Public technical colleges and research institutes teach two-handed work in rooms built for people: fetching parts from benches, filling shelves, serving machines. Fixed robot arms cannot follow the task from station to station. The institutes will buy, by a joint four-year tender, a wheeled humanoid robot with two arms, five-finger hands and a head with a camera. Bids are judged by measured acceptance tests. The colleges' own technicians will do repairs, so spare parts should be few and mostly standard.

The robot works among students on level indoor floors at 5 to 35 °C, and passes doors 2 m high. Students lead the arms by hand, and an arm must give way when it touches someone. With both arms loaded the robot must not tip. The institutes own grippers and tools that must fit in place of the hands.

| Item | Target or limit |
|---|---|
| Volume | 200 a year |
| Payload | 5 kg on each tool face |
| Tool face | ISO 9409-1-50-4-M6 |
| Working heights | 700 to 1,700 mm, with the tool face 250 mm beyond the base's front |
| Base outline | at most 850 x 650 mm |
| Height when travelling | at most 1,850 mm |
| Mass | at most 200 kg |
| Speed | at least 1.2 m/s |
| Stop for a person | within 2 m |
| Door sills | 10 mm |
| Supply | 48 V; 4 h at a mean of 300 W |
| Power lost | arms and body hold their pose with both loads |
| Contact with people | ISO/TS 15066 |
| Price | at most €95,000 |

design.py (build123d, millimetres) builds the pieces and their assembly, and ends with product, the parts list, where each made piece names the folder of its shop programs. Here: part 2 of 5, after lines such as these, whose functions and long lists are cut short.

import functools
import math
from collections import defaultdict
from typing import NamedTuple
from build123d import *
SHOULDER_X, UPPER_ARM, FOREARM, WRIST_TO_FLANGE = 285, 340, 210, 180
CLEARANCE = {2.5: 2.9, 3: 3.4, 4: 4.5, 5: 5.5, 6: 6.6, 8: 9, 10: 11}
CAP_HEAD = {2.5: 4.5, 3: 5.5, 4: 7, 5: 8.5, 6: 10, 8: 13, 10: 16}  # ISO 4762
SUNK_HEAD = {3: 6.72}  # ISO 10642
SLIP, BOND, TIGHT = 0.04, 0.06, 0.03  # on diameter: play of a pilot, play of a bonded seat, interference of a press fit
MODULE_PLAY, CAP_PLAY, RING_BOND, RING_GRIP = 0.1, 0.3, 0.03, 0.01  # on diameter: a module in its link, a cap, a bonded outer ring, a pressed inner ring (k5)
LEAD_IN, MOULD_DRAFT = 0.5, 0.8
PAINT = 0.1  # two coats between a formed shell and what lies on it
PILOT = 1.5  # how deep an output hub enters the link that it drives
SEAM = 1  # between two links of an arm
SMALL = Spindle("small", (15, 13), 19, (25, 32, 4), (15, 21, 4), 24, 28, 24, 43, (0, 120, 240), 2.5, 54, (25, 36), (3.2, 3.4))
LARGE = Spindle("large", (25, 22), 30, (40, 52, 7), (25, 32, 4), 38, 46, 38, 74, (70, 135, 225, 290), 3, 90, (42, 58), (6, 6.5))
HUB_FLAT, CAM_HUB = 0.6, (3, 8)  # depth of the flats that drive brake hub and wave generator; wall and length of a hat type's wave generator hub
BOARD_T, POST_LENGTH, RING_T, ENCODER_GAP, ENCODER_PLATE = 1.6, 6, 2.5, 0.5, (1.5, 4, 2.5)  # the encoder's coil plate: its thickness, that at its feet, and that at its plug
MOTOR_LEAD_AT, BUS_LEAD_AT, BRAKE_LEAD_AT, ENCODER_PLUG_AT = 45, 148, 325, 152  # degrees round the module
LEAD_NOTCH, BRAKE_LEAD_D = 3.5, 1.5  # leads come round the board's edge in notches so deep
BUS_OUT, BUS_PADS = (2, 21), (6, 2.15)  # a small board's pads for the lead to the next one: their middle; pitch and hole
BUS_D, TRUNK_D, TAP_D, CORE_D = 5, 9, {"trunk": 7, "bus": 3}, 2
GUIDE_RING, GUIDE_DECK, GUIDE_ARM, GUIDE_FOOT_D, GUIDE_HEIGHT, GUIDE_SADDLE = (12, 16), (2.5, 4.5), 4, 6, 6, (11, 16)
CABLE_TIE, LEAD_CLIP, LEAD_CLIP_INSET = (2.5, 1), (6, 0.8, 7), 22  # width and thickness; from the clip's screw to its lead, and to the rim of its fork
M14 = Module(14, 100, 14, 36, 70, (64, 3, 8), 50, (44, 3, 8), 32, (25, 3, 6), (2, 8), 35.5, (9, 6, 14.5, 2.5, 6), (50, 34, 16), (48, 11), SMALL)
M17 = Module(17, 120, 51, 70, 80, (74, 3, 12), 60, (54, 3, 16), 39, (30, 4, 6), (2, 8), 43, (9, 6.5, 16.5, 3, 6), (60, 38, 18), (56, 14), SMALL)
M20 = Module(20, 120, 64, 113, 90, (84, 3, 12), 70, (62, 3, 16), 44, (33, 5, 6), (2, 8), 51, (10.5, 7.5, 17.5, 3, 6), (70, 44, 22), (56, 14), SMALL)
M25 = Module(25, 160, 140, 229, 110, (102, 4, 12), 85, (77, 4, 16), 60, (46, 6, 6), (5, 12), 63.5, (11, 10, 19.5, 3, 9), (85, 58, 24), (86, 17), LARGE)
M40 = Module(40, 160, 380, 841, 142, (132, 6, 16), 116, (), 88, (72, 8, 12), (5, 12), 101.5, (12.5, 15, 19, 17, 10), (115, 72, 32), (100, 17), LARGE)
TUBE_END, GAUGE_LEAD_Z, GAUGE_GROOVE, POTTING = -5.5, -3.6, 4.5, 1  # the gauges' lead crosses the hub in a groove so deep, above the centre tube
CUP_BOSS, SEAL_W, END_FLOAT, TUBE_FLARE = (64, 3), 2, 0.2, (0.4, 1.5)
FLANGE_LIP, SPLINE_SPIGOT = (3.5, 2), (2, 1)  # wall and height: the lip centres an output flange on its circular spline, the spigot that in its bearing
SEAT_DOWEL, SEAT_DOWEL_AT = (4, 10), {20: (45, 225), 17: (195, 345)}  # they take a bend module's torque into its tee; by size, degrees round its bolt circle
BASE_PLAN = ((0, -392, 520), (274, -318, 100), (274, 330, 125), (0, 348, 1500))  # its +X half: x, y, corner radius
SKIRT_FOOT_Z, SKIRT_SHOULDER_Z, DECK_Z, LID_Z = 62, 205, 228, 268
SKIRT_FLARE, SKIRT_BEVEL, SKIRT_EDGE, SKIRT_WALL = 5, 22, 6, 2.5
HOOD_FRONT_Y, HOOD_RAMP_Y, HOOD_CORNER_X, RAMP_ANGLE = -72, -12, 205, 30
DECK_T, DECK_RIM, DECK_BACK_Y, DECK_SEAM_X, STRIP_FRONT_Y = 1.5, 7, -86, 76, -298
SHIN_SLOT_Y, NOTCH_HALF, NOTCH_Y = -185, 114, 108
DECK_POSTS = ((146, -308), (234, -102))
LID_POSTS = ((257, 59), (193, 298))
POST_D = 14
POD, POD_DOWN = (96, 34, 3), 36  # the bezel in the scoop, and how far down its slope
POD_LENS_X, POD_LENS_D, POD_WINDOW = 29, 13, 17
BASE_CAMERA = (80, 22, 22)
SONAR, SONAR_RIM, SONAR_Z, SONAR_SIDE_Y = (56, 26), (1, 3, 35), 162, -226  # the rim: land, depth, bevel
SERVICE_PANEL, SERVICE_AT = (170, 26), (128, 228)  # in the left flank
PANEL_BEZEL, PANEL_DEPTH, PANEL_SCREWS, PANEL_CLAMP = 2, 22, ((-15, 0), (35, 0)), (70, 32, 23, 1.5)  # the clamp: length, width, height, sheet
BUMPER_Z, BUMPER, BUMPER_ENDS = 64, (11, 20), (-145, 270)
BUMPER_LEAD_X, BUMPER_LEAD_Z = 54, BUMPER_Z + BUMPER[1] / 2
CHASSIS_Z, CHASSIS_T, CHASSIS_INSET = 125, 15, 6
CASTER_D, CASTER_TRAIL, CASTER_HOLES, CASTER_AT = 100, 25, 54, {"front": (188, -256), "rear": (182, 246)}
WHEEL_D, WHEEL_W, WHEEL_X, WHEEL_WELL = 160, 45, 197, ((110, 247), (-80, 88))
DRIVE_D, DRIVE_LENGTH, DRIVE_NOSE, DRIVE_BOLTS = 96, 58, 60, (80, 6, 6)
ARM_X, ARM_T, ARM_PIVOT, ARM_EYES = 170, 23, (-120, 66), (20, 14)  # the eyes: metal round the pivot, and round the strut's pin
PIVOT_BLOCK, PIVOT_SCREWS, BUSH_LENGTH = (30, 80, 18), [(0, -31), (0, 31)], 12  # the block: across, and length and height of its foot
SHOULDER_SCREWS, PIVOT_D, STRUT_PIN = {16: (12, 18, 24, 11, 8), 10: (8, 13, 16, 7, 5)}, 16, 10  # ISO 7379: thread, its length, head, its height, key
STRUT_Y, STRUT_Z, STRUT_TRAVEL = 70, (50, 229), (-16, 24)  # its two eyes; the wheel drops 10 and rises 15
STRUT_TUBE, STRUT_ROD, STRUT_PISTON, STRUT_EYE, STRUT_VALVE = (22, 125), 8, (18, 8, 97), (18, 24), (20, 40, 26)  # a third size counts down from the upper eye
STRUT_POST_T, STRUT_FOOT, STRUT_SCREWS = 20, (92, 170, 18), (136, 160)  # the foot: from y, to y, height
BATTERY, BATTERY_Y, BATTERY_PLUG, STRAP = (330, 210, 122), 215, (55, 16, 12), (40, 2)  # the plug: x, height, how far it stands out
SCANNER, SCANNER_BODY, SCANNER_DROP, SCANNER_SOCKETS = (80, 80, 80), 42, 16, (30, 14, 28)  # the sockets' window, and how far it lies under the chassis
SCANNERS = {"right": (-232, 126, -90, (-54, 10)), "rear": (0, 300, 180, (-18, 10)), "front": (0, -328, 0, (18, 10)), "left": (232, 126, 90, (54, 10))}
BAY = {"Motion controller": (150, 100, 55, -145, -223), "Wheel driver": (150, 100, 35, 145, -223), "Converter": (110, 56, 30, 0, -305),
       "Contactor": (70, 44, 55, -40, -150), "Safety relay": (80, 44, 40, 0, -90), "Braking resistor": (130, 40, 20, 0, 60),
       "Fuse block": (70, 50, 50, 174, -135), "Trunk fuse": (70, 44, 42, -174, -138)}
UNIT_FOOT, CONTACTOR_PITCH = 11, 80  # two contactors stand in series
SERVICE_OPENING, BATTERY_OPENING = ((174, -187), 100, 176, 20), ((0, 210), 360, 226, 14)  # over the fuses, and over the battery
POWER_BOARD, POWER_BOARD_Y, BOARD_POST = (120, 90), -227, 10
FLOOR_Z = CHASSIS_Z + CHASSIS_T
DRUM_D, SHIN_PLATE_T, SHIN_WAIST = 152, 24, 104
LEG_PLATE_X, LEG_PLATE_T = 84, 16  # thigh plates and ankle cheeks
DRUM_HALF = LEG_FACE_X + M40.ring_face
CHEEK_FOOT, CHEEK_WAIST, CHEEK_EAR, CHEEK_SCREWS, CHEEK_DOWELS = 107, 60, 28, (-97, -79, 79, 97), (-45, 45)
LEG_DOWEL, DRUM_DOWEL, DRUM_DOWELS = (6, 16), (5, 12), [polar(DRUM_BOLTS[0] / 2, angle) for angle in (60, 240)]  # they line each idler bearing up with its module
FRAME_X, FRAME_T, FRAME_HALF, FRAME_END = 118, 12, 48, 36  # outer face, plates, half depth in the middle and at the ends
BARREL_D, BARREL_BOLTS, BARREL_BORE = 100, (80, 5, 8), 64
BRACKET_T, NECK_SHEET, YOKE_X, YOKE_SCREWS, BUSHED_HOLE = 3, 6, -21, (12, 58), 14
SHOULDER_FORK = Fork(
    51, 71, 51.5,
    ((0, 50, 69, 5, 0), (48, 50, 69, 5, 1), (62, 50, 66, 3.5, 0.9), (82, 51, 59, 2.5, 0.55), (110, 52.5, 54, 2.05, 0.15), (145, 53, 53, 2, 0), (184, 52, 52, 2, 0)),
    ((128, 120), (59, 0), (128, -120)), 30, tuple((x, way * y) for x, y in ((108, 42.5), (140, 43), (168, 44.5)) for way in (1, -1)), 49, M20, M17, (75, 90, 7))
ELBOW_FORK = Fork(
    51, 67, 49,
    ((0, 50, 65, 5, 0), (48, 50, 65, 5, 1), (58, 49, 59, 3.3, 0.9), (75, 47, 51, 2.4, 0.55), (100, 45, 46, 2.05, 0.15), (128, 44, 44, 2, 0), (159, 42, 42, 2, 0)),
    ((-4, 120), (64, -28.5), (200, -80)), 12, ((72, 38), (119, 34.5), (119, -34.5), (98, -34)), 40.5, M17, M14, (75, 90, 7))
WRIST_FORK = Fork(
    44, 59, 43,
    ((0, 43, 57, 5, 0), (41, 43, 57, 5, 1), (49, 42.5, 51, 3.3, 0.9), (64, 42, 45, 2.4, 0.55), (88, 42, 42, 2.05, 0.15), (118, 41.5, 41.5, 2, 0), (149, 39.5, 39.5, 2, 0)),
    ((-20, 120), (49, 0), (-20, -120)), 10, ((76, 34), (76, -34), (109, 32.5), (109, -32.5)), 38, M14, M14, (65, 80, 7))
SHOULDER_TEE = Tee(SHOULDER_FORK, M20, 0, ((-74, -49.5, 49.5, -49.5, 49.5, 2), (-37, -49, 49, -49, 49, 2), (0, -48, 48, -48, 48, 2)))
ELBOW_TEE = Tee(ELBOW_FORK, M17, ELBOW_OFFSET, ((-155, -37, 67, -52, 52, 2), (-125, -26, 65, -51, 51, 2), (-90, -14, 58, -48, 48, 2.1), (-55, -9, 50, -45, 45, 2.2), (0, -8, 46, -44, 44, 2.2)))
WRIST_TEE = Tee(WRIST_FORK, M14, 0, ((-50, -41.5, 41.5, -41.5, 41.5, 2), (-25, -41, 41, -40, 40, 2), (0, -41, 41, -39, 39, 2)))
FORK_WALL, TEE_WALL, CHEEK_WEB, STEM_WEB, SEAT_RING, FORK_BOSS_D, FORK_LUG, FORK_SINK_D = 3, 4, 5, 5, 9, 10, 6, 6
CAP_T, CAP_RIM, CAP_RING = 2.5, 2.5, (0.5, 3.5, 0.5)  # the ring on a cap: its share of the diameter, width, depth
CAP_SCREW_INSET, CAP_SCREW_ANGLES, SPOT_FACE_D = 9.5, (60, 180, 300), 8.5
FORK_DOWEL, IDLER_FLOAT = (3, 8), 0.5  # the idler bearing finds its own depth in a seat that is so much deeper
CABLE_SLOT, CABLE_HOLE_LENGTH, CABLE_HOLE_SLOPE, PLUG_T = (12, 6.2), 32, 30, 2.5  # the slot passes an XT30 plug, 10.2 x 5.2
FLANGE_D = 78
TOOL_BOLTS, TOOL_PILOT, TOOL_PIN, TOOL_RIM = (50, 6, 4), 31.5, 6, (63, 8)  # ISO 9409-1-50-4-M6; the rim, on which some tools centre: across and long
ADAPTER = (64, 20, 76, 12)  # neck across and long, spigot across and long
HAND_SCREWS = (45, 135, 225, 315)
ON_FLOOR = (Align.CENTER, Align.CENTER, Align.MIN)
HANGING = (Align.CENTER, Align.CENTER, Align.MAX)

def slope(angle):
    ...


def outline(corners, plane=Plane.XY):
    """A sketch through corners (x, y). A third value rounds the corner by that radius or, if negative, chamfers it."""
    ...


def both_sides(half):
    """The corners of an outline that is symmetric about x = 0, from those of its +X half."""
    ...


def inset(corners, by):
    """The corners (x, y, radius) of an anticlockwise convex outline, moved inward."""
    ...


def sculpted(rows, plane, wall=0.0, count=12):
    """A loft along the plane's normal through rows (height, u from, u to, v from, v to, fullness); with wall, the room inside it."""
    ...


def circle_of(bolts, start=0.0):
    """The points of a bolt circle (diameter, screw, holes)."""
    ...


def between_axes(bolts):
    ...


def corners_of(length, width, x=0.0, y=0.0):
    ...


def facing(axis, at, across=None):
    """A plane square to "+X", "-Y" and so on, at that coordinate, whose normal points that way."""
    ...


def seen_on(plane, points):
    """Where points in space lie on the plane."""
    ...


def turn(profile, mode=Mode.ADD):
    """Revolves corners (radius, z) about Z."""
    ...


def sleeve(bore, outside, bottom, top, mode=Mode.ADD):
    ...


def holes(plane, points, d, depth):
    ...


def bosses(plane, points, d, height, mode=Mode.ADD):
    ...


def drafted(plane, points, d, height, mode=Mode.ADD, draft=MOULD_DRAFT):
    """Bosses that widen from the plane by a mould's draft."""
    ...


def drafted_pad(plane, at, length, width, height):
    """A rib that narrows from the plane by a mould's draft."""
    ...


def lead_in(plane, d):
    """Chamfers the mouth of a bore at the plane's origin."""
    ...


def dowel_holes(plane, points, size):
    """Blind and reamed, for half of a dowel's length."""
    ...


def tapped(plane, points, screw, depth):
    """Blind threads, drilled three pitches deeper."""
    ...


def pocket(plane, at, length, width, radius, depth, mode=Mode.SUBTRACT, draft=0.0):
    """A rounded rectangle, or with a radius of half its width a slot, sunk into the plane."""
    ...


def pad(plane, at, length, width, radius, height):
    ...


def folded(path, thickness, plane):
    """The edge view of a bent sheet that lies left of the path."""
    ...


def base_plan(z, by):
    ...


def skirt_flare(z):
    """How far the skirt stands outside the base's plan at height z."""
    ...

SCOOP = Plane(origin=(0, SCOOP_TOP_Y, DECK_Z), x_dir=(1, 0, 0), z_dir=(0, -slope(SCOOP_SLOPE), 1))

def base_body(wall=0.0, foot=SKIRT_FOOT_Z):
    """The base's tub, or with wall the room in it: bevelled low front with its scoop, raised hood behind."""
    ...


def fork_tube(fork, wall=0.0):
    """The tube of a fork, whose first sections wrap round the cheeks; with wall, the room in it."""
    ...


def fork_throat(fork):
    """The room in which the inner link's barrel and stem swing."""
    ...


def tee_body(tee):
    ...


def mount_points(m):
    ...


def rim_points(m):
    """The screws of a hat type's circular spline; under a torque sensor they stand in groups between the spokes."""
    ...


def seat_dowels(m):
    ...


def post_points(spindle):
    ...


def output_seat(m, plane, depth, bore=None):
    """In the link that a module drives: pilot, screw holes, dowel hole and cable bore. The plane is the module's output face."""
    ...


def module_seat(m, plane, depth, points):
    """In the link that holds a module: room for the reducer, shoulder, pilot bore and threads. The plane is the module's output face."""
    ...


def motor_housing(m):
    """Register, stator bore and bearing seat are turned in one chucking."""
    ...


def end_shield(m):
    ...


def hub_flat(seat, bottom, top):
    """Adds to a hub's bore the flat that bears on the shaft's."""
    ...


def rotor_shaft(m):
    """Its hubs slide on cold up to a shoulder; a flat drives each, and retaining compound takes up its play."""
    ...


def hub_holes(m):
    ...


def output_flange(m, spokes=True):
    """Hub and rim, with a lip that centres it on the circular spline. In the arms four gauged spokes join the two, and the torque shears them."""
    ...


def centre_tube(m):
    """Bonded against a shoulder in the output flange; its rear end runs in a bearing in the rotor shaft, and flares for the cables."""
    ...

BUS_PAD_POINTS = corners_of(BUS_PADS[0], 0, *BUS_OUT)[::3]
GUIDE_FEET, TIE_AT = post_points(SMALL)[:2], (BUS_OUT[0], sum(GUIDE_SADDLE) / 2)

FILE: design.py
def drive_board(spindle):
    """Its underside faces the motor, and plugs onto the encoder."""
    with BuildPart() as board:
        sleeve(spindle.tube[1], spindle.board_d, 0, BOARD_T)
        holes(Plane.XY.offset(BOARD_T), post_points(spindle), spindle.post_screw + 0.2, BOARD_T)
        if spindle is SMALL:
            holes(Plane.XY.offset(BOARD_T), BUS_PAD_POINTS, BUS_PADS[1], BOARD_T)
        for angle, width in ((MOTOR_LEAD_AT, 2 * spindle.motor_lead[0] + 2), (BRAKE_LEAD_AT, 3), *[(BUS_LEAD_AT, BUS_D + 1)] * (spindle is SMALL)):
            pocket(Plane.XY.rotated((0, 0, -angle)).offset(BOARD_T), (spindle.board_d / 2, 0), 2 * LEAD_NOTCH, width, 1.2, BOARD_T)
    return board.part


def make_motor_housing_14():
    return motor_housing(M14)


def make_end_shield_14():
    return end_shield(M14)


def make_rotor_shaft_14():
    return rotor_shaft(M14)


def make_centre_tube_14():
    return centre_tube(M14)


def make_torque_sensor_14():
    return output_flange(M14)


def make_motor_housing_17():
    return motor_housing(M17)


def make_end_shield_17():
    return end_shield(M17)


def make_rotor_shaft_17():
    return rotor_shaft(M17)


def make_centre_tube_17():
    return centre_tube(M17)


def make_torque_sensor_17():
    return output_flange(M17)


def make_motor_housing_20():
    return motor_housing(M20)


def make_end_shield_20():
    return end_shield(M20)


def make_rotor_shaft_20():
    return rotor_shaft(M20)


def make_centre_tube_20():
    return centre_tube(M20)


def make_torque_sensor_20():
    return output_flange(M20)


def make_motor_housing_25():
    return motor_housing(M25)


def make_end_shield_25():
    return end_shield(M25)


def make_rotor_shaft_25():
    return rotor_shaft(M25)


def make_centre_tube_25():
    return centre_tube(M25)


def make_output_flange_25():
    return output_flange(M25, spokes=False)


def make_motor_housing_40():
    return motor_housing(M40)


def make_end_shield_40():
    return end_shield(M40)


def make_rotor_shaft_40():
    return rotor_shaft(M40)


def make_centre_tube_40():
    return centre_tube(M40)


def make_drive_board_small():
    return drive_board(SMALL)


def make_drive_board_large():
    return drive_board(LARGE)


def make_lead_guide():
    """It stands under two of the board's screws, and bridges the board's parts. Its ring keeps the lead off the edges of board and centre tube."""
    (bore, outside), (low, high), (near, far), x = (d / 2 for d in GUIDE_RING), GUIDE_DECK, GUIDE_SADDLE, BUS_OUT[0]
    deck = Plane.XY.offset(low)
    with BuildPart() as guide:
        drafted(deck, [(0, 0)], 2 * outside, high - low, draft=-MOULD_DRAFT)
        for angle in SMALL.post_angles[:2]:
            drafted_pad(deck.rotated((0, 0, angle)), (SMALL.post_circle / 4, 0), SMALL.post_circle / 2, GUIDE_ARM, high - low)
        drafted_pad(deck, (x, TIE_AT[1] / 2), GUIDE_ARM, TIE_AT[1], high - low)
        drafted_pad(deck, TIE_AT, BUS_D, far - near, GUIDE_HEIGHT - low)
        drafted(deck, GUIDE_FEET, GUIDE_FOOT_D, GUIDE_HEIGHT - low, draft=-MOULD_DRAFT)
        drafted(Plane.XY, GUIDE_FEET, GUIDE_FOOT_D - 0.5, low)
        drafted(Plane.XY, GUIDE_FEET, CLEARANCE[SMALL.post_screw], GUIDE_HEIGHT, Mode.SUBTRACT)
        turn([(0, low), (bore, low), (bore + 0.1, high, 1.2), (outside - 0.5, high), (outside - 0.5, high + 1), (0, high + 1)], Mode.SUBTRACT)
    return guide.part


def make_cable_tie():
    """Drawn tight round the guide's saddle and the lead on it."""
    (width, thick), low, high = CABLE_TIE, GUIDE_DECK[0], GUIDE_HEIGHT + BUS_D
    with BuildPart() as tie:
        for by, mode in ((thick, Mode.ADD), (0, Mode.SUBTRACT)):
            half = BUS_D / 2 + by
            extrude(outline(both_sides([(half, low - by, by), (half, high + by, half - 0.1)]), Plane.XZ), width / 2, both=True, mode=mode)
        pad(facing("+X", BUS_D / 2 + thick), (0, GUIDE_HEIGHT), width + 2, width + 2, 0.5, 3)
    return tie.part


def make_lead_clip():
    """A P-clip; its screw stands at the origin, and the lead runs along X."""
    width, wall, reach = LEAD_CLIP
    side, loop = facing("+X", width / 2), [(-reach, wall + BUS_D / 2)]
    with BuildPart() as clip:
        pad(Plane.XY, (0, (width / 2 - reach) / 2), width, reach + width / 2, 1, 2 * wall)
        bosses(side.offset(-width), loop, BUS_D + 2 * wall - SLIP, width)
        holes(side, loop, BUS_D, width)
        holes(Plane.XY.offset(2 * wall), [(0, 0)], CLEARANCE[3], 2 * wall)
    return clip.part


def make_circular_spline(m):
    with BuildPart() as spline:
        teeth, spigot, foot = m.pitch_d / 2 + 0.25, m.pitch_d / 2 + SPLINE_SPIGOT[0], m.level(2) - SPLINE_SPIGOT[1]
        turn([(teeth, foot), (spigot, foot), (spigot, m.level(2)), (m.rim_d / 2, m.level(2)), (m.rim_d / 2, m.level(1), -0.3), (teeth, m.level(1))])
        holes(Plane.XY.offset(m.level(1)), rim_points(m), CLEARANCE[m.rim[1]], m.stack[1])
    return spline.part


def make_flexspline(m):
    inside, outside, top = m.pitch_d / 2 - 0.6, m.pitch_d / 2 + 0.15, m.level(1) - 0.5
    with BuildPart() as spline:
        turn([(inside, m.level(4)), (m.outside / 2, m.level(4), -0.3), (m.outside / 2, m.level(3)), (race_d(m) / 2, m.level(3)), (race_d(m) / 2, m.level(4) + 0.8),
              (outside, m.level(4) + 0.8), (outside, top), (inside, top)])
        holes(Plane.XY.offset(m.level(3)), circle_of(m.mount), CLEARANCE[m.mount[1]], m.stack[3])
    return spline.part


def make_wave_generator(m):
    seat, (back, front) = m.spindle.cam_seat, m.cam_hub
    with BuildPart() as cam:
        sleeve(seat if m.cup else m.spindle.tube[0] + 1, m.pitch_d - 1.3, *m.cam)
        sleeve(seat, seat + 2 * CAM_HUB[0], back, front)
        hub_flat(seat, back + 1.5, front)
    return cam.part


def race_d(m):
    return (m.rim[0] + m.mount[0]) / 2


def make_output_bearing_inner(m):
    race, middle = race_d(m) / 2 - SLIP, (m.level(2) + m.level(3)) / 2
    with BuildPart() as ring:
        turn([(m.pitch_d / 2 + 1, m.level(3)), (race - 1, m.level(3)), (race - 1, middle - 3), (race + 2, middle), (race - 1, middle + 3), (race - 1, m.level(2)), (m.pitch_d / 2 + 1, m.level(2))])
        holes(Plane.XY.offset(m.level(2)), [(0, 0)], m.pitch_d + 2 * SPLINE_SPIGOT[0], SPLINE_SPIGOT[1] + END_FLOAT)
        holes(Plane.XY.offset(m.level(2)), rim_points(m), m.rim[1], m.stack[2] - 3)
    return ring.part


def make_output_bearing_outer(m):
    race, middle = race_d(m) / 2, (m.level(2) + m.level(3)) / 2
    with BuildPart() as ring:
        turn([(race - 1, m.level(3)), (m.outside / 2, m.level(3)), (m.outside / 2, m.ring_face), (race + 1.5, m.ring_face), (race + 1.5, m.ring_face - 2.5),
              (race - 1, m.ring_face - 2.5), (race - 1, middle + 3), (race + 2, middle), (race - 1, middle - 3)])
        holes(Plane.XY.offset(m.ring_face), circle_of(m.mount), CLEARANCE[m.mount[1]], m.stack[2])
    return ring.part


def make_lip_seal(m):
    race = race_d(m) / 2
    with BuildPart() as seal:
        turn([(race + 1.5, m.ring_face - 2.5), (race + 1.5, m.ring_face), (race - 1, m.ring_face), (race - 1, m.ring_face - 0.6), (race, m.ring_face - 2.5)])
    return seal.part


CUP_RACE, CUP_NOSE_Z = M40.pitch_d / 2, -PILOT - SEAM
CUP_ROLLERS_Z = (CUP_NOSE_Z - SEAL_W + M40.level(1)) / 2


def make_circular_spline_40():
    with BuildPart() as spline:
        teeth = M40.pitch_d / 2 + 0.25
        turn([(teeth, M40.level(4)), (M40.outside / 2, M40.level(4), -0.3), (M40.outside / 2, M40.level(3)), (teeth, M40.level(3))])
        holes(Plane.XY.offset(M40.level(3)), circle_of(M40.mount), CLEARANCE[M40.mount[1]], M40.stack[3])
    return spline.part


def make_flexspline_40():
    inside, outside, top, mouth = M40.pitch_d / 2 - 0.6, M40.pitch_d / 2 + 0.15, M40.level(1), M40.level(4) + 0.5
    bore, boss, floor = LARGE.shaft_bore / 2, CUP_BOSS[0] / 2, top - CUP_BOSS[1]
    with BuildPart() as spline:
        turn([(inside, mouth), (outside, mouth), (outside, floor), (boss, floor), (boss, top), (bore, top), (bore, floor - 1), (inside, floor - 1)])
    return spline.part


def cup_race(radius):
    return [(radius, M40.level(1)), (radius, CUP_ROLLERS_Z - 3), (radius + 3, CUP_ROLLERS_Z), (radius, CUP_ROLLERS_Z + 3)]


def make_output_bearing_40_inner_ring():
    """It is the output flange too."""
    race, hub, (seat, bore) = CUP_RACE - SLIP, (M40.hub_d - SLIP) / 2, (d / 2 for d in LARGE.tube)
    with BuildPart() as ring:
        turn([(seat, M40.level(1)), *cup_race(race), (race, CUP_NOSE_Z), (hub, CUP_NOSE_Z), (hub, 0, -LEAD_IN), (bore, 0, -LEAD_IN), (bore, TUBE_END), (seat, TUBE_END)])
        hub_holes(M40)
    return ring.part


def make_output_bearing_40_outer_ring():
    room, nose = M40.pitch_d / 2 + 2.5, (M40.rim_d - MODULE_PLAY) / 2
    with BuildPart() as ring:
        turn([(room, M40.level(3)), (M40.outside / 2, M40.level(3)), (M40.outside / 2, M40.ring_face), (nose, M40.ring_face), (nose, CUP_NOSE_Z, -1), (room, CUP_NOSE_Z),
              (room, CUP_NOSE_Z - SEAL_W), (CUP_RACE, CUP_NOSE_Z - SEAL_W), *cup_race(CUP_RACE)[::-1], (room, M40.level(1))])
        holes(Plane.XY.offset(M40.ring_face), circle_of(M40.mount), CLEARANCE[M40.mount[1]], M40.stack[2])
    return ring.part


def make_lip_seal_40():
    room, foot = M40.pitch_d / 2 + 2.5, CUP_NOSE_Z - SEAL_W
    with BuildPart() as seal:
        turn([(room, foot), (room, CUP_NOSE_Z), (CUP_RACE, CUP_NOSE_Z), (CUP_RACE, CUP_NOSE_Z - 0.6), (CUP_RACE + 1, foot)])
    return seal.part


def make_stator(m):
    outside, bore, length = m.motor
    with BuildPart() as stator:
        turn([(bore / 2, m.floor + 1, -1.5), ((outside - BOND) / 2, m.floor + 1, -LEAD_IN), ((outside - BOND) / 2, m.floor + 1 + length, -1.5), (bore / 2, m.floor + 1 + length, -1.5)])
    return stator.part


def make_rotor(m):
    with BuildPart() as rotor:
        sleeve(m.spindle.rotor_seat, m.motor[1] - 1, m.floor + 3, m.floor + m.motor[2] - 1)
    return rotor.part


def brake_disc_d(spindle):
    return spindle.post_circle - spindle.motor_lead[1] - 3


def make_brake(m):
    """Coil, armature and pressure plate; it hangs under z = 0, the housing's back."""
    (outside, length), s = m.brake, m.spindle
    with BuildPart() as brake:
        sleeve(s.brake_seat + 5, outside, -length, 0)
        sleeve(s.brake_seat, brake_disc_d(s) + 1, -4.1, -1.9, Mode.SUBTRACT)
        holes(Plane.XY, post_points(s), CLEARANCE[s.post_screw], length)
        holes(Plane.XY, [polar(s.post_circle / 2, MOTOR_LEAD_AT)], s.motor_lead[1], length)
    return brake.part


def make_brake_disc(m):
    s = m.spindle
    with BuildPart() as disc:
        sleeve(s.brake_seat, s.brake_seat + 4, -8, -0.5)
        sleeve(s.brake_seat, brake_disc_d(s), -4, -2)
        hub_flat(s.brake_seat, -8, -2)
    return disc.part


def make_motor_ring(spindle):
    """Its copper tracks lie at z = 0, round those of the output ring; its hub reaches into the brake's bore."""
    (inner, outer), seat = (d / 2 for d in spindle.ring_d), spindle.brake_seat / 2
    with BuildPart() as ring:
        turn([(inner + 0.5, 0), (outer, 0), (outer, RING_T + 2.5), (seat + 2, RING_T + 2.5), (seat + 2, RING_T + 5), (seat, RING_T + 5), (seat, RING_T + 1), (inner + 0.5, RING_T + 1)])
        hub_flat(spindle.brake_seat, RING_T + 1, RING_T + 5)
    return ring.part


def make_encoder_plate(spindle):
    """A pair of printed coils for each ring; its face lies at z = 0, its feet stand on the drive board, and its plug on that board's socket."""
    (thick, high, plug), foot = ENCODER_PLATE, CAP_HEAD[spindle.post_screw] + 1
    with BuildPart() as plate:
        Cylinder(spindle.ring_d[1] / 2 + 1, thick, align=HANGING)
        for angle in spindle.post_angles:
            pad(Plane.XY.rotated((0, 0, angle)), (spindle.post_circle / 4, 0), spindle.post_circle / 2 + foot + 1, foot + 1, foot, -thick)
        bosses(Plane.XY.offset(-high), post_points(spindle), foot, high - thick)
        pad(Plane.XY.rotated((0, 0, ENCODER_PLUG_AT)), (spindle.ring_d[0] / 2, 0), 3, 6, 0.5, -plug)
        holes(Plane.XY, [(0, 0)], spindle.tube[0], high)
        holes(Plane.XY, post_points(spindle), spindle.post_screw + 0.2, high)
    return plate.part


def make_output_ring(spindle):
    with BuildPart() as ring:
        sleeve(spindle.tube[0], spindle.ring_d[0], 0, RING_T)
    return ring.part


# ================================================================ arm links
def roll_plane(x, y=0.0):
    return Plane(origin=(x, y, 0), x_dir=(0, 1, 0), z_dir=(1, 0, 0))


def cap_d(fork):
    return 2 * (fork.radius - CAP_RIM)


def cheek_floor(fork):
    return fork.gap + PILOT + CHEEK_WEB


def cap_screws(fork):
    return [polar(fork.radius - CAP_SCREW_INSET, angle) for angle in CAP_SCREW_ANGLES]


def cap_post(fork):
    """The stock length of the spacers that stand on spot faces in the well and carry the cap."""
    return 2 * math.ceil((fork.height - CAP_T - cheek_floor(fork) + 0.5) / 2)


@functools.cache
def fork_outside(fork):
    """A whole fork as a solid, with the wells under its caps."""
    with BuildPart() as body:
        add(fork_tube(fork))
        Cylinder(fork.radius, 2 * fork.height, rotation=(0, 0, 180))
        for way in ("+Z", "-Z"):
            holes(facing(way, 0).offset(fork.height), [(0, 0)], cap_d(fork) - 3, fork.height - cheek_floor(fork))
    return body.part


@functools.cache
def fork_room(fork):
    """The hollow of a fork's tube as cast, between throat wall, seat ring and screw bosses."""
    left, apex, right = fork.throat
    with BuildPart() as room:
        add(fork_tube(fork, FORK_WALL))
        wall = inset([(x, y, 1) for x, y in (right, apex, left, (-200, left[1]), (-200, right[1]))], -FORK_WALL)
        wall[1] = wall[1] if wall[1][0] > apex[0] else (2 * apex[0] - wall[1][0], 2 * apex[1] - wall[1][1], 3)
        extrude(outline(wall), fork.height, both=True, mode=Mode.SUBTRACT)
        Cylinder(fork.radius + 0.5 + FORK_WALL, 2 * fork.height, rotation=(0, 0, 180), mode=Mode.SUBTRACT)
        holes(roll_plane(fork.face + fork.roll.seat + 1), [(0, 0)], 3 * fork.radius, SEAT_RING + 1)
        holes(Plane.XY.offset(fork.height), fork.screws, FORK_BOSS_D, 2 * fork.height)
        with Locations(*[(x, y + math.copysign(10, y)) for x, y in fork.screws]):
            Box(FORK_BOSS_D - 1, 20, 2 * fork.height, mode=Mode.SUBTRACT)
    return room.part


def idler_spigot(fork, stock=0.0):
    """On the lower cheek: the ring that stands in the idler bearing."""
    bore, outside, width = fork.idler
    seat = bore / 2 + (stock or RING_GRIP / 2)
    with BuildPart() as spigot:
        turn([(bore / 2 - 3, -fork.gap - 1), (bore / 2 + 2, -fork.gap - 1), (bore / 2 + 2, SEAM - fork.gap + stock), (seat, SEAM - fork.gap + stock),
              (seat, SEAM + width - fork.gap, 0 if stock else -LEAD_IN), (bore / 2 - 3, SEAM + width - fork.gap)])
    return spigot.part


def fork_mounts(fork, side):
    """The roll module's mounting holes that lie in one half of the fork."""
    return [p for p in mount_points(fork.roll) if p[1] * side > 0]


def fork_half(fork, side):
    """side 1: the upper half, on the bend module's output. side -1: the lower half, in the idler bearing."""
    way, inward = ("+Z", "-Z")[::side]
    cap = facing(way, side * fork.height)
    with BuildPart() as half:
        add(fork_outside(fork))
        split(bisect_by=facing(way, 0))
        add(fork_throat(fork), mode=Mode.SUBTRACT)
        add(fork_room(fork), mode=Mode.SUBTRACT)
        holes(cap, [(0, 0)], cap_d(fork), CAP_T)
        holes(cap, cap_screws(fork), SPOT_FACE_D, CAP_T + cap_post(fork))
        module_seat(fork.roll, roll_plane(fork.face), SEAT_RING, fork_mounts(fork, side))
        lead_in(roll_plane(fork.face + fork.roll.seat), fork.roll.pilot_d)
        dowel_holes(facing(inward, 0), fork.dowels, FORK_DOWEL)
        if side > 0:
            output_seat(fork.bend, Plane.XY.offset(fork.gap + PILOT), CHEEK_WEB)
            lead_in(facing("-Z", fork.gap), fork.bend.hub_d)
            tapped(facing(inward, 0), seen_on(facing(inward, 0), fork.screws), 3, 9)
            lead_in(Plane.XY.offset(cheek_floor(fork)), fork.bend.spindle.tube[0])
            holes(Plane.XY.offset(cheek_floor(fork)), [clip_screw(fork)], 3, PILOT + CHEEK_WEB)
            pocket(cable_hole(fork), (0, 0), *CABLE_SLOT, CABLE_SLOT[1] / 2, CABLE_HOLE_LENGTH)
        else:
            add(idler_spigot(fork))
            holes(Plane.XY, [(0, 0)], fork.idler[0] - 6, fork.height)
            holes(Plane.XY, fork.screws, CLEARANCE[3], fork.height)
            holes(Plane.XY.offset(-FORK_LUG), fork.screws, FORK_SINK_D, fork.height)
        holes(cap, cap_screws(fork), 3, fork.height - fork.gap + SEAM)
    return half.part


def clip_screw(fork):
    """In the upper well, a clip holds the lead that comes out of the bend module."""
    return fork.radius - LEAD_CLIP_INSET, LEAD_CLIP[2]


def cable_hole(fork):
    """The mouth of the slanted slot from the upper well into the tube."""
    return Plane(origin=(fork.radius - 10.5, 0, cheek_floor(fork) + 4.5), x_dir=(0, 1, 0), z_dir=(-1, 0, slope(CABLE_HOLE_SLOPE)))


@functools.cache
def tee_room(tee):
    """The hollow of a tee as cast: the barrel with its seat ring, the stem, and the window between and beyond them."""
    bend, seat = tee.fork.bend, tee.fork.gap + PILOT + tee.fork.bend.seat
    web = -tee.length + PILOT + STEM_WEB + 1
    with BuildPart() as room:
        if -web > tee.radius + TEE_WALL:
            add(sculpted(tee.rows, Plane.YZ, TEE_WALL, 8))
            split(bisect_by=facing("+X", web))
            split(bisect_by=facing("-X", 2 * tee.offset - 40))
            Cylinder(tee.radius - 1, 3 * tee.half, mode=Mode.SUBTRACT)
        cavity, ring = tee.fork.idler[1] / 2 - 1.5, bend.pilot_d / 2 - 1.5
        turn([(0, -tee.half - 1), (cavity, -tee.half - 1), (cavity, seat - 2 * SEAT_RING), (ring, seat - 2 * SEAT_RING), (ring, seat + 1.5), (cavity, seat + 1.5), (cavity, tee.half + 1), (0, tee.half + 1)])
        bosses(roll_plane(web, tee.offset), [(0, 0)], tee.window_d - 3, tee.radius + 1 - web)
    return room.part


def tee_screws(tee):
    """The bend module's mounting holes that lie clear of the window."""
    return [p for p in mount_points(tee.fork.bend) if abs(p[1] - tee.offset) > tee.window_d / 2]


def tee_link(tee):
    fork, face = tee.fork, PILOT - tee.length
    seat = Plane.XY.offset(fork.gap + PILOT + fork.bend.seat)
    with BuildPart() as link:
        add(tee_body(tee))
        add(tee_room(tee), mode=Mode.SUBTRACT)
        module_seat(fork.bend, Plane.XY.offset(fork.gap + PILOT), 2 * SEAT_RING + 1, tee_screws(tee))
        lead_in(seat, fork.bend.pilot_d)
        if seat_dowels(fork.bend):
            dowel_holes(seat, seat_dowels(fork.bend), SEAT_DOWEL)
        holes(facing("-Z", -tee.half), [(0, 0)], fork.idler[1] + RING_BOND, fork.idler[2] + IDLER_FLOAT)
        lead_in(facing("-Z", -tee.half), fork.idler[1] + RING_BOND)
        holes(roll_plane(tee.radius + 1, tee.offset), [(0, 0)], tee.window_d, tee.radius + 1 - face - STEM_WEB)
        output_seat(tee.roll, roll_plane(face, tee.offset), STEM_WEB)
        lead_in(Plane(origin=(-tee.length, tee.offset, 0), z_dir=(-1, 0, 0)), tee.roll.hub_d)
    return link.part


def window_plug(tee):
    with BuildPart() as plug:
        bosses(roll_plane(0, tee.offset), [(0, 0)], tee.window_d - 0.2, tee.radius + 1)
        Cylinder(tee.radius, 2 * tee.half, rotation=(0, 0, 180), mode=Mode.INTERSECT)
        Cylinder(tee.radius - PLUG_T, 2 * tee.half, rotation=(0, 0, 180), mode=Mode.SUBTRACT)
        chamfer([e for e in plug.edges() if math.hypot((e @ 0.5).X, (e @ 0.5).Y) < tee.radius - PLUG_T + 0.01], 1)
    return plug.part


def joint_cap(fork):
    share, width, depth = CAP_RING
    with BuildPart() as cap:
        Cylinder((cap_d(fork) - CAP_PLAY) / 2, CAP_T, align=HANGING)
        with Locations(*cap_screws(fork)):
            CounterSinkHole(CLEARANCE[3] / 2, SUNK_HEAD[3] / 2, counter_sink_angle=90)
        sleeve(share * cap_d(fork) - width, share * cap_d(fork) + width, -depth, 0, Mode.SUBTRACT)
    return cap.part


def make_shoulder_tee():
    return tee_link(SHOULDER_TEE)


def make_shoulder_plug():
    return window_plug(SHOULDER_TEE)


def make_shoulder_fork_upper():
    return fork_half(SHOULDER_FORK, 1)


def make_shoulder_fork_lower():
    return fork_half(SHOULDER_FORK, -1)


def make_elbow_tee():
    return tee_link(ELBOW_TEE)


def make_elbow_plug():
    return window_plug(ELBOW_TEE)


def make_elbow_fork_upper():
    return fork_half(ELBOW_FORK, 1)


def make_elbow_fork_lower():
    return fork_half(ELBOW_FORK, -1)


def make_wrist_tee():
    return tee_link(WRIST_TEE)


def make_wrist_plug():
    return window_plug(WRIST_TEE)


def make_wrist_fork_upper():
    return fork_half(WRIST_FORK, 1)


def make_wrist_fork_lower():
    return fork_half(WRIST_FORK, -1)


def make_large_cap():
    return joint_cap(ELBOW_FORK)


def make_small_cap():
    return joint_cap(WRIST_FORK)


BARREL_FACE_X = SHOULDER_X - SHOULDER_TEE.length + PILOT


def make_shoulder_barrel():
    """Drawn round the first module of the arm, whose output face lies at z = 0."""
    root, mouth = FRAME_X - BARREL_FACE_X, -PILOT - SEAM
    with BuildPart() as barrel:
        turn([(BARREL_BORE / 2, root), (BARREL_D / 2, root, -LEAD_IN), (BARREL_D / 2, mouth, -LEAD_IN), (M20.room_d / 2, mouth, -LEAD_IN), (M20.room_d / 2, M20.seat),
              (M20.pilot_d / 2, M20.seat, -LEAD_IN), (M20.pilot_d / 2, M20.back - 1), (BARREL_BORE / 2, M20.back - 1)])
        tapped(Plane.XY.offset(M20.seat), mount_points(M20), M20.mount[1], 10)
        tapped(facing("-Z", root), between_axes(BARREL_BOLTS), BARREL_BOLTS[1], 11)
    return barrel.part


FLANGE_LENGTH = WRIST_TO_FLANGE - WRIST_FORK.face
SOCKET_Z, PLUG_LENGTH = 11, 42


def make_tool_flange():
    """Its face is ISO 9409-1-50-4-M6; the hand's socket screws into its side."""
    rim, shoulder = TOOL_RIM[0] / 2, FLANGE_LENGTH - TOOL_RIM[1]
    with BuildPart() as flange:
        turn([(0, -PILOT), (FLANGE_D / 2, -PILOT, -LEAD_IN), (FLANGE_D / 2, shoulder, -2), (rim, shoulder), (rim, FLANGE_LENGTH, -LEAD_IN),
              (TOOL_PILOT / 2, FLANGE_LENGTH, -LEAD_IN), (TOOL_PILOT / 2, STEM_WEB), (0, STEM_WEB)])
        output_seat(M14, Plane.XY, STEM_WEB)
        tapped(Plane.XY.offset(FLANGE_LENGTH), between_axes(TOOL_BOLTS), TOOL_BOLTS[1], 12)
        holes(Plane.XY.offset(FLANGE_LENGTH), [(0, TOOL_BOLTS[0] / 2)], TOOL_PIN, 8)
        holes(facing("+X", FLANGE_D / 2), [(0, SOCKET_Z)], 10, FLANGE_D / 2)
    return flange.part


def make_hand_adapter():
    neck_d, neck, spigot_d, spigot = ADAPTER
    with BuildPart() as adapter:
        turn([(10, -4), ((TOOL_PILOT - SLIP) / 2, -4, -LEAD_IN), ((TOOL_PILOT - SLIP) / 2, 0), (neck_d / 2 + 1, 0, -LEAD_IN), (neck_d / 2 + 1, neck - 7), (spigot_d / 2 - 2, neck - 7, -1), (spigot_d / 2 - 2, neck),
              ((spigot_d - SLIP) / 2, neck), ((spigot_d - SLIP) / 2, neck + spigot, -LEAD_IN), (neck_d / 2 - 1, neck + spigot), (neck_d / 2 - 1, 6), (10, 6)])
        holes(Plane.XY.offset(6), between_axes(TOOL_BOLTS), CLEARANCE[TOOL_BOLTS[1]], 6)
        holes(Plane.XY.offset(6), [(0, TOOL_BOLTS[0] / 2)], TOOL_PIN, 6)
        for angle in HAND_SCREWS:
            holes(radial_plane(spigot_d / 2, angle, neck + spigot / 2), [(0, 0)], 3, 9)
    return adapter.part


def radial_plane(radius, angle, z):
    return Plane(origin=(*polar(radius, angle), z), x_dir=(0, 0, 1), z_dir=(*polar(1, angle), 0))


def make_hand_plug():
    """An M8 panel socket with the lead's plug in it."""
    with BuildPart() as plug:
        turn([(0, -8), (5, -8), (5, 0), (6.5, 0), (6.5, 4), (4, 4), (4, 8), (6, 8), (6, 18), (5, 18), (5, 34), (3, PLUG_LENGTH), (0, PLUG_LENGTH)])
    return plug.part


# ================================================================ base
def mirrored(points):
    return [(side * x, y) for x, y in points for side in (1, -1)]

def skirt_wall(way, along, z):
    """The plane that touches the skirt's outside, facing that way, at a place along the wall."""
    box = base_plan(z, -skirt_flare(z)).bounding_box()
    plane = facing(way, {"+X": box.max.X, "-X": box.min.X, "+Y": box.max.Y, "-Y": box.min.Y}[way])
    origin = plane.origin + plane.x_dir * along + Vector(0, 0, z)
    return Plane(origin, plane.x_dir, plane.z_dir)


def sonar_planes():
    return [skirt_wall("-Y", 0, SONAR_Z), skirt_wall("+X", SONAR_SIDE_Y, SONAR_Z), skirt_wall("-X", SONAR_SIDE_Y, SONAR_Z)]


POD_PLANE = Plane(SCOOP.from_local_coords((0, -POD_DOWN)), SCOOP.x_dir, SCOOP.z_dir)
SHIN_SLOT_HALF = DRUM_HALF + SHIN_PLATE_T + 4


def skirt_openings():
    """What is routed out after forming: plane, centre, length, width, corner radius, depth."""
    top, deep = Plane.XY.offset(LID_Z + 1), LID_Z - DECK_Z + 5
    return [
        (top, (0, 0), 2 * NOTCH_HALF + 4, 2 * NOTCH_Y + 4, 12, deep),  # the ankle cheeks go in here, and their screws
        (top, (0, SHIN_SLOT_Y / 2), 2 * SHIN_SLOT_HALF + 4, 4 - SHIN_SLOT_Y, 8, deep),
        *((top, at, *SERVICE_OPENING[1:], deep) for at in mirrored(SERVICE_OPENING[:1])),
        (top, *BATTERY_OPENING, deep),
        *((top, at, CLEARANCE[4], CLEARANCE[4], CLEARANCE[4] / 2, deep) for at in mirrored(DECK_POSTS + LID_POSTS)),
        (POD_PLANE.offset(1), (0, 0), BASE_CAMERA[0] + 6, BASE_CAMERA[1] + 6, 4, 5),
        *((plane.offset(1), (0, 0), *SONAR, SONAR[1] / 2, 8) for plane in sonar_planes()),
        (skirt_wall("+X", *SERVICE_AT).offset(1), (0, 0), *(size - 2 * PANEL_BEZEL for size in SERVICE_PANEL), 3.5, 8),
        *((skirt_wall(way, BUMPER_LEAD_X, BUMPER_LEAD_Z).offset(1), (0, 0), 6.6, 6.6, 3.3, 10) for way in ("-Y", "+Y")),
    ]


def rout(openings):
    for plane, at, length, width, radius, depth in openings:
        if length == width == 2 * radius:
            holes(plane, at if isinstance(at, list) else [at], length, depth)
        else:
            pocket(plane, at, length, width, radius, depth)


def make_skirt():
    """With decks and lid off it lifts up the upright shin, which lays the chassis open."""
    with BuildPart() as skirt:
        add(base_body())
        add(base_body(SKIRT_WALL, SKIRT_FOOT_Z - 10), mode=Mode.SUBTRACT)
        rout(skirt_openings())
    return skirt.part


def make_side_deck():
    """The left one; turned over, it is the right one."""
    with BuildPart() as deck:
        extrude(base_plan(0, SKIRT_BEVEL + DECK_RIM), DECK_T)
        inner = [(DECK_SEAM_X, -400), (DECK_SEAM_X, SHIN_SLOT_Y), (SHIN_SLOT_HALF, SHIN_SLOT_Y, 3), (SHIN_SLOT_HALF, DECK_BACK_Y, 3), (300, DECK_BACK_Y), (300, -400)]
        extrude(outline(inner), DECK_T, mode=Mode.INTERSECT)
        holes(Plane.XY.offset(DECK_T), DECK_POSTS, CLEARANCE[4], DECK_T)
    return deck.part


def make_middle_deck():
    with BuildPart() as deck:
        pad(Plane.XY, (0, (STRIP_FRONT_Y + SHIN_SLOT_Y) / 2), 2 * DECK_SEAM_X - 1, SHIN_SLOT_Y - STRIP_FRONT_Y, 2, DECK_T)
    return deck.part


def make_lid():
    ramp = Plane(origin=(0, HOOD_RAMP_Y, LID_Z), x_dir=(1, 0, 0), z_dir=(0, -slope(RAMP_ANGLE), 1))
    fold, rim = HOOD_RAMP_Y - 1, DECK_RIM - skirt_flare(LID_Z)  # the fold's radius clears the hood's edge
    run = fold - HOOD_FRONT_Y - 3
    half = BASE_PLAN[1][0] - rim
    with BuildPart() as lid:
        extrude(folded([(fold - run, LID_Z - run * slope(RAMP_ANGLE)), (fold, LID_Z), (400, LID_Z)], DECK_T, Plane.YZ), 300, both=True)
        extrude(base_plan(DECK_Z, rim), 50, mode=Mode.INTERSECT)
        for side in (1, -1):
            extrude(outline([(side * (half + 1), -9), (side * (HOOD_CORNER_X - 16), -70), (side * (half + 1), -70)], ramp), 5, both=True, mode=Mode.SUBTRACT)
        pocket(Plane.XY.offset(LID_Z + 5), (0, 0), 2 * NOTCH_HALF, 2 * NOTCH_Y, 10, 50)
        holes(Plane.XY.offset(LID_Z + DECK_T), mirrored(LID_POSTS), CLEARANCE[4], DECK_T)
    return lid.part


def post(top):
    length = top - SKIRT_WALL - FLOOR_Z
    with BuildPart() as bar:
        Cylinder(POST_D / 2, length, align=ON_FLOOR)
        tapped(Plane.XY.offset(length), [(0, 0)], 4, 10)
        tapped(facing("-Z", 0), [(0, 0)], 6, 13)
    return bar.part


def make_deck_post():
    return post(DECK_Z)


def make_lid_post():
    return post(LID_Z)


def make_sensor_pod():
    length, width, thick = POD
    with BuildPart() as pod:
        pad(Plane.XY, (0, 0), length, width, 5, thick)
        chamfer(pod.faces().sort_by(Axis.Z)[-1].edges(), 1.5)
        pad(Plane.XY, (0, 0), BASE_CAMERA[0] + 5, BASE_CAMERA[1] + 5, 4, -12)
        pocket(Plane.XY, (0, 0), BASE_CAMERA[0] + 0.4, BASE_CAMERA[1] + 0.4, 2, 12)
        holes(Plane.XY.offset(thick), mirrored([(POD_LENS_X, 0)]), POD_LENS_D, thick)
        pocket(Plane.XY.offset(thick), (0, 0), POD_WINDOW, POD_WINDOW, 1, thick)
    return pod.part


def make_camera(size):
    """A depth camera that looks along +Z; its front lies at z = 0."""
    with BuildPart() as camera:
        pad(Plane.XY, (0, 0), size[0], size[1], 3, -size[2])
        bosses(Plane.XY, mirrored([(POD_LENS_X, 0)]), POD_LENS_D - 2, 2)
        pad(Plane.XY, (0, 0), POD_WINDOW - 2, POD_WINDOW - 2, 1, 2)
        holes(facing("-Z", -size[2]), mirrored([(22, 0)]), 3, 6)
    return camera.part


def make_sonar():
    """Its two transducers lie sunk behind a bevelled rim."""
    land, depth, bevel = SONAR_RIM
    with BuildPart() as sonar:
        pad(Plane.XY.offset(-1), (0, 0), SONAR[0] - 0.1, SONAR[1] - 0.1, SONAR[1] / 2, -20)
        pocket(Plane.XY.offset(-1), (0, 0), SONAR[0] - 2 * land, SONAR[1] - 2 * land, SONAR[1] / 2, depth, draft=bevel)
        holes(Plane.XY, mirrored([(14, 0)]), 17, depth + 3)
    return sonar.part


def panel_frame():
    """On the left flank, which leans by the skirt's flare."""
    wall = skirt_wall("+X", *SERVICE_AT)
    return Plane(wall.origin, wall.x_dir, (SKIRT_SHOULDER_Z - SKIRT_FOOT_Z, 0, SKIRT_FLARE)).location


def make_service_panel():
    """From the rear: main switch, key switch that frees a stopped robot and opens its brakes, charging socket, three Ethernet ports, two USB ports and video."""
    length, width = (size - 2 * PANEL_BEZEL - 1 for size in SERVICE_PANEL)
    face = Plane.XY.offset(PAINT + 1.5)
    with BuildPart() as panel:
        pad(face, (0, 0), *SERVICE_PANEL, 5, -1.5)
        pad(face, (0, 0), length, width, 3.5, -9.5)
        pad(Plane.XY, (14, 0), length - 28, width, 3.5, -PANEL_DEPTH)
        bosses(face, [(70, 0)], 16, 7)
        bosses(face, [(49, 0)], 16, 1.5)
        pocket(face.offset(1.5), (49, 0), 2, 8, 0.5, 10)
        holes(face, [(26, 0)], 17, 12)
        for x in (6, -11, -28):
            pocket(face, (x, 0), 15, 13, 0.5, 14)
        for at in ((-45, 4), (-45, -4), (-69, 0)):
            pocket(face, at, 14, 6, 0.5, 8)
        holes(facing("-Z", -PANEL_DEPTH), PANEL_SCREWS, 4, 7)
    return panel.part


def make_panel_clamp():
    """Its legs stand on the skirt's inside; two screws draw the panel towards its web, and so the bezel onto the skirt."""
    (length, width, high, sheet), middle = PANEL_CLAMP, sum(x for x, y in PANEL_SCREWS) / 2
    with BuildPart() as clamp:
        extrude(folded([(-width / 2, high), (-width / 2, 0), (width / 2, 0), (width / 2, high)], sheet, Plane.YZ.offset(middle)), length / 2, both=True)
        holes(Plane.XY.offset(sheet), PANEL_SCREWS, CLEARANCE[4], sheet)
    return clamp.part


def make_bumper(front):
    """A rubber switch strip round one end of the base."""
    thick, high = BUMPER
    with BuildPart() as bumper:
        extrude(base_plan(BUMPER_Z, -SKIRT_FLARE - thick), high)
        fillet([edge for face in bumper.faces().filter_by(Plane.XY) for edge in face.edges()], 7)
        loft([base_plan(z, -skirt_flare(z) - 0.05) for z in (BUMPER_Z - 1, BUMPER_Z + high + 1)], ruled=True, mode=Mode.SUBTRACT)
        split(bisect_by=facing("-Y", BUMPER_ENDS[0]) if front else facing("+Y", BUMPER_ENDS[1]))
    return bumper.part


def unit_places(name):
    return [Pos(k * CONTACTOR_PITCH, 0) for k in range(1 + (name == "Contactor"))]


def unit_screws(name):
    length, width, height, x, y = BAY[name]
    return corners_of(length - 10, width - 12, x, y) if width > 60 else [(x - length / 2 + 5, y), (x + length / 2 - 5, y)]


def make_unit(name):
    """A boxed electric unit with a foot flange and cooling ribs, drawn where it stands in the plan."""
    length, width, height, x, y = BAY[name]
    with BuildPart() as unit:
        pad(Plane.XY, (x, y), length, width, 3, 3)
        pad(Plane.XY, (x, y), length - 2 * UNIT_FOOT, width, 2, height)
        with Locations((x, y, height)), GridLocations(10, 1, int(length / 10) - 3, 1):
            Box(5, width, 6, mode=Mode.SUBTRACT)
        holes(Plane.XY.offset(3), unit_screws(name), CLEARANCE[4], 3)
    return unit.part


POWER_BOARD_HOLES = corners_of(POWER_BOARD[0] - 10, POWER_BOARD[1] - 10)
STRAP_SCREWS = mirrored([(BATTERY[0] / 2 + 18, BATTERY_Y + y) for y in (-10, 10)])
SCANNER_FOOT, SCANNER_SCREWS = mirrored([(14, SCANNER[1] / 2 + 22)]), mirrored([(28, 10 - SCANNER_DROP - SCANNER_BODY)])
SCANNER_BACK = facing("+Y", SCANNER[1] / 2)
CABLE_HOLES = [hole for *_, hole in SCANNERS.values()]
PIVOT_X = ARM_X - 1 - PIVOT_BLOCK[0] / 2
STRUT_X, STRUT_POST_X = ARM_X - 0.5 - STRUT_EYE[1] / 2, ARM_X + STRUT_POST_T / 2
ARM_MIDDLE_X = ARM_X + ARM_T / 2
CHEEK_X = LEG_PLATE_X + LEG_PLATE_T / 2
CHEEK_POINTS, CHEEK_PINS = mirrored([(CHEEK_X, y) for y in CHEEK_SCREWS]), [(CHEEK_X, y) for y in CHEEK_DOWELS]


def scanner_frame(name):
    """Upside down on a chassis whose underside lies at z = 0; the scanner looks along -Y."""
    x, y, angle, _ = SCANNERS[name]
    return Pos(x, y) * Rot(0, 0, angle) * Rot(0, 180, 0)


def make_power_board():
    with BuildPart() as board:
        pad(Plane.XY, (0, 0), *POWER_BOARD, 3, BOARD_T)
        holes(Plane.XY.offset(BOARD_T), POWER_BOARD_HOLES, 3.2, BOARD_T)
    return board.part


def make_chassis():
    (well_in, well_out), (well_front, well_rear) = WHEEL_WELL
    top, under = Plane.XY.offset(CHASSIS_T), facing("-Z", 0)
    with BuildPart() as chassis:
        extrude(base_plan(0, CHASSIS_INSET), CHASSIS_T)
        for at in mirrored([((well_in + well_out) / 2, (well_front + well_rear) / 2)]):
            pocket(top, at, well_out - well_in, well_rear - well_front, 10, CHASSIS_T)
        tapped(under, seen_on(under, [(scanner_frame(name) * Pos(*p)).position for name in SCANNERS for p in SCANNER_FOOT]), 4, 8.5)
        holes(top, mirrored(DECK_POSTS + LID_POSTS), CLEARANCE[6], CHASSIS_T)
        holes(top, CHEEK_POINTS + mirrored([(PIVOT_X, ARM_PIVOT[0] + y) for x, y in PIVOT_SCREWS]), 8, CHASSIS_T)
        dowel_holes(top, CHEEK_PINS, LEG_DOWEL)
        holes(top, mirrored([p for at in CASTER_AT.values() for p in corners_of(CASTER_HOLES, CASTER_HOLES, *at)] + [(STRUT_POST_X, y) for y in STRUT_SCREWS]), 6, CHASSIS_T)
        holes(top, CABLE_HOLES, BUSHED_HOLE, CHASSIS_T)
        tapped(top, STRAP_SCREWS, 5, 9)
        tapped(top, [(at * Pos(*p)).position for name in BAY for at in unit_places(name) for p in unit_screws(name)], 4, 8)
        tapped(top, [(x, y + POWER_BOARD_Y) for x, y in POWER_BOARD_HOLES], 3, 7)
    return chassis.part


def make_battery():
    with BuildPart() as battery:
        pad(Plane.XY, (0, 0), BATTERY[0], BATTERY[1], 6, BATTERY[2])
        chamfer(battery.faces().sort_by(Axis.Z)[-1].edges(), 3)
        pad(facing("-Y", -BATTERY[1] / 2), BATTERY_PLUG[:2], 50, 16, 2, BATTERY_PLUG[2])
        for side in (1, -1):  # the strap lies between these ribs
            pad(Plane.XY.offset(BATTERY[2]), (0, side * (STRAP[0] / 2 + 4.2)), BATTERY[0] - 40, 8, 2, 3)
    return battery.part


def make_battery_strap():
    (width, thick), half, high = STRAP, BATTERY[0] / 2 + 0.5, BATTERY[2]
    with BuildPart() as strap:
        extrude(folded([(-half - 27, 0), (-half, 0), (-half, high), (half, high), (half, 0), (half + 27, 0)], thick, Plane.XZ), width / 2, both=True)
        holes(Plane.XY.offset(thick), [(x, y - BATTERY_Y) for x, y in STRAP_SCREWS], CLEARANCE[5], thick)
    return strap.part


def make_scanner_bracket():
    """Like its scanner, it is drawn standing on the chassis's underside."""
    back, (*window, down) = SCANNER[1] / 2, SCANNER_SOCKETS
    with BuildPart() as bracket:
        extrude(folded([(back, SCANNER_DROP + SCANNER_BODY - 2), (back, 0), (back + 32, 0)], BRACKET_T, Plane.YZ), SCANNER[0] / 2 - 3, both=True)
        holes(Plane.XY.offset(BRACKET_T), SCANNER_FOOT, CLEARANCE[4], BRACKET_T)
        holes(SCANNER_BACK.offset(BRACKET_T), SCANNER_SCREWS, CLEARANCE[4], BRACKET_T)
        pocket(SCANNER_BACK.offset(BRACKET_T), (0, -down), *window, 5, BRACKET_T)
    return bracket.part


def make_laser_scanner():
    with BuildPart() as scanner:
        pad(Plane.XY.offset(SCANNER_DROP), (0, 0), SCANNER[0], SCANNER[1], 8, SCANNER_BODY)
        turn([(0, SCANNER_DROP), (29, SCANNER_DROP), (36, SCANNER_DROP + SCANNER[2], 3), (0, SCANNER_DROP + SCANNER[2])])
        holes(SCANNER_BACK, SCANNER_SCREWS, 4, 8)
    return scanner.part


CASTER_AXLE = (CASTER_TRAIL, CASTER_D / 2 - CHASSIS_Z)


def make_caster_plate():
    with BuildPart() as plate:
        pad(Plane.XY, (0, 0), CASTER_HOLES + 16, CASTER_HOLES + 16, 6, -3)
        Cylinder(24, 10, align=HANGING)
        Cylinder(6, 18, align=HANGING)
        holes(Plane.XY, corners_of(CASTER_HOLES, CASTER_HOLES), CLEARANCE[6], 3)
    return plate.part


def make_caster_fork():
    y, z = CASTER_AXLE
    with BuildPart() as fork:
        sleeve(12.1, 52, -18, -10.05)
        for x in (-18, 15):
            extrude(outline([(-18, -12), (18, -12), (y + 14, z - 10, 9), (y - 10, z - 10, 9)], Plane.YZ.offset(x)), 3)
        bosses(Plane.YZ.offset(-18), [(y, z)], 10, 36)
    return fork.part


def make_caster_wheel():
    with BuildPart() as wheel:
        turn([(5.03, -14.9), (CASTER_D / 2, -14.9, 4), (CASTER_D / 2, 14.9, 4), (5.03, 14.9)])
    return wheel.part


def make_swing_arm():
    """Drawn in the robot's Y and Z: the pivot ahead of the drive, the strut's pin behind it."""
    (pivot_y, pivot_z), (nose, tail), axle, hub = ARM_PIVOT, ARM_EYES, WHEEL_D / 2, DRIVE_D / 2 + 4
    side = facing("+X", ARM_T / 2)
    with BuildPart() as arm:
        shape = [(pivot_y - nose, pivot_z - nose + 4, 18), (0, axle - hub - 2, 200), (STRUT_Y + tail, STRUT_Z[0] - tail - 2, 14), (STRUT_Y + tail, STRUT_Z[0] + tail, 30),
                 (hub - 16, axle + hub, 40), (16 - hub, axle + hub, 60), (pivot_y - nose, pivot_z + nose - 6, 18)]
        extrude(outline(shape, Plane.YZ), ARM_T / 2, both=True)
        holes(side, [(0, axle)], DRIVE_NOSE, ARM_T)
        holes(side, [(y, z + axle) for y, z in circle_of(DRIVE_BOLTS)], CLEARANCE[DRIVE_BOLTS[1]], ARM_T)
        holes(side, [ARM_PIVOT], PIVOT_D + 2, ARM_T)
        holes(side, [(STRUT_Y, STRUT_Z[0])], SHOULDER_SCREWS[STRUT_PIN][0], ARM_T)
    return arm.part


def make_pivot_block():
    """A lug on a foot, whose face bears on the chassis's underside and lies at z = 0."""
    (across, along, foot), pivot, eye = PIVOT_BLOCK, CHASSIS_Z - ARM_PIVOT[1], ARM_EYES[1] - 1
    with BuildPart() as block:
        extrude(outline(both_sides([(along / 2, 0), (along / 2, foot, 2), (eye, foot, 11), (eye, pivot + eye, eye - 1)]), Plane.YZ), across / 2, both=True)
        holes(Plane.XY.offset(foot), PIVOT_SCREWS, CLEARANCE[8], foot)
        holes(facing("+X", across / 2), [(0, pivot)], SHOULDER_SCREWS[PIVOT_D][0], across)
    return block.part


def make_shoulder_screw(d):
    """ISO 7379; its shoulder bears at z = 0."""
    (thread, length, head, high, key), shank, shoulder = SHOULDER_SCREWS[d], (d - SLIP) / 2, ARM_T + 2.1
    with BuildPart() as screw:
        turn([(0, -length), (thread / 2, -length), (thread / 2, 0), (shank, 0), (shank, shoulder), (head / 2, shoulder), (head / 2, shoulder + high), (0, shoulder + high)])
        with BuildSketch(Plane.XY.offset(shoulder + high)):
            RegularPolygon(key / 2, 6, major_radius=False)
        extrude(amount=-0.55 * high, mode=Mode.SUBTRACT)
    return screw.part


def make_pivot_bush():
    """Its flange bears at z = 0."""
    with BuildPart() as bush:
        sleeve(PIVOT_D, PIVOT_D + 2 + TIGHT, 1 - BUSH_LENGTH, 0)
        sleeve(PIVOT_D, SHOULDER_SCREWS[PIVOT_D][2], 0, 0.95)
    return bush.part


def make_strut_post():
    """Drawn in the robot's Y and Z. It stands behind the wheel's well, and leans over it."""
    (front, rear, foot), top = STRUT_FOOT, STRUT_Z[1] + ARM_EYES[1]
    with BuildPart() as post:
        shape = [(front, FLOOR_Z), (rear, FLOOR_Z), (rear, FLOOR_Z + foot, 3), (front + 28, FLOOR_Z + foot, 11), (STRUT_Y + 10, top, 12), (STRUT_Y - 20, top, 12)]
        extrude(outline(shape, Plane.YZ), STRUT_POST_T / 2, both=True)
        holes(facing("+X", STRUT_POST_T / 2), [(STRUT_Y, STRUT_Z[1])], SHOULDER_SCREWS[STRUT_PIN][0], STRUT_POST_T)
        holes(Plane.XY.offset(FLOOR_Z + foot), [(0, y) for y in STRUT_SCREWS], CLEARANCE[6], foot)
    return post.part


def strut_eye(z):
    (outside, wide), face = STRUT_EYE, facing("+X", STRUT_EYE[1] / 2)
    bosses(face.offset(-wide), [(0, z)], outside, wide)
    holes(face, [(0, z)], STRUT_PIN, wide)


def make_strut_tube():
    """With its lock valve; the upper eye lies at the origin. The piston meets the ends of its bore."""
    (outside, length), (bore, thick, piston), (out, back), (valve_d, valve, down) = STRUT_TUBE, STRUT_PISTON, STRUT_TRAVEL, STRUT_VALVE
    guide, wall, low, high, neck = (STRUT_ROD + BOND) / 2, (bore + BOND) / 2, out - piston, back + thick - piston, STRUT_EYE[0] / 2 + 3
    with BuildPart() as tube:
        turn([(0, 0), (guide, 0), (guide, -neck), (outside / 2, -neck, -1), (outside / 2, -length, -1), (guide, -length), (guide, low), (wall, low), (wall, high), (0, high)])
        bosses(facing("-Y", 0), [(0, -down)], valve_d, valve)
        strut_eye(0)
    return tube.part


def make_strut_rod():
    """Drawn where it lies in its tube."""
    (bore, thick, piston), eye = STRUT_PISTON, STRUT_Z[0] - STRUT_Z[1]
    with BuildPart() as rod:
        turn([(0, eye), (STRUT_ROD / 2, eye), (STRUT_ROD / 2, -piston), (bore / 2, -piston), (bore / 2, thick - piston), (0, thick - piston)])
        strut_eye(eye)
    return rod.part


DRIVE_FLANGE_Z, WHEEL_BOLTS, WHEEL_WEB = WHEEL_X + WHEEL_W / 2 - ARM_X, (42, 6, 5), 10
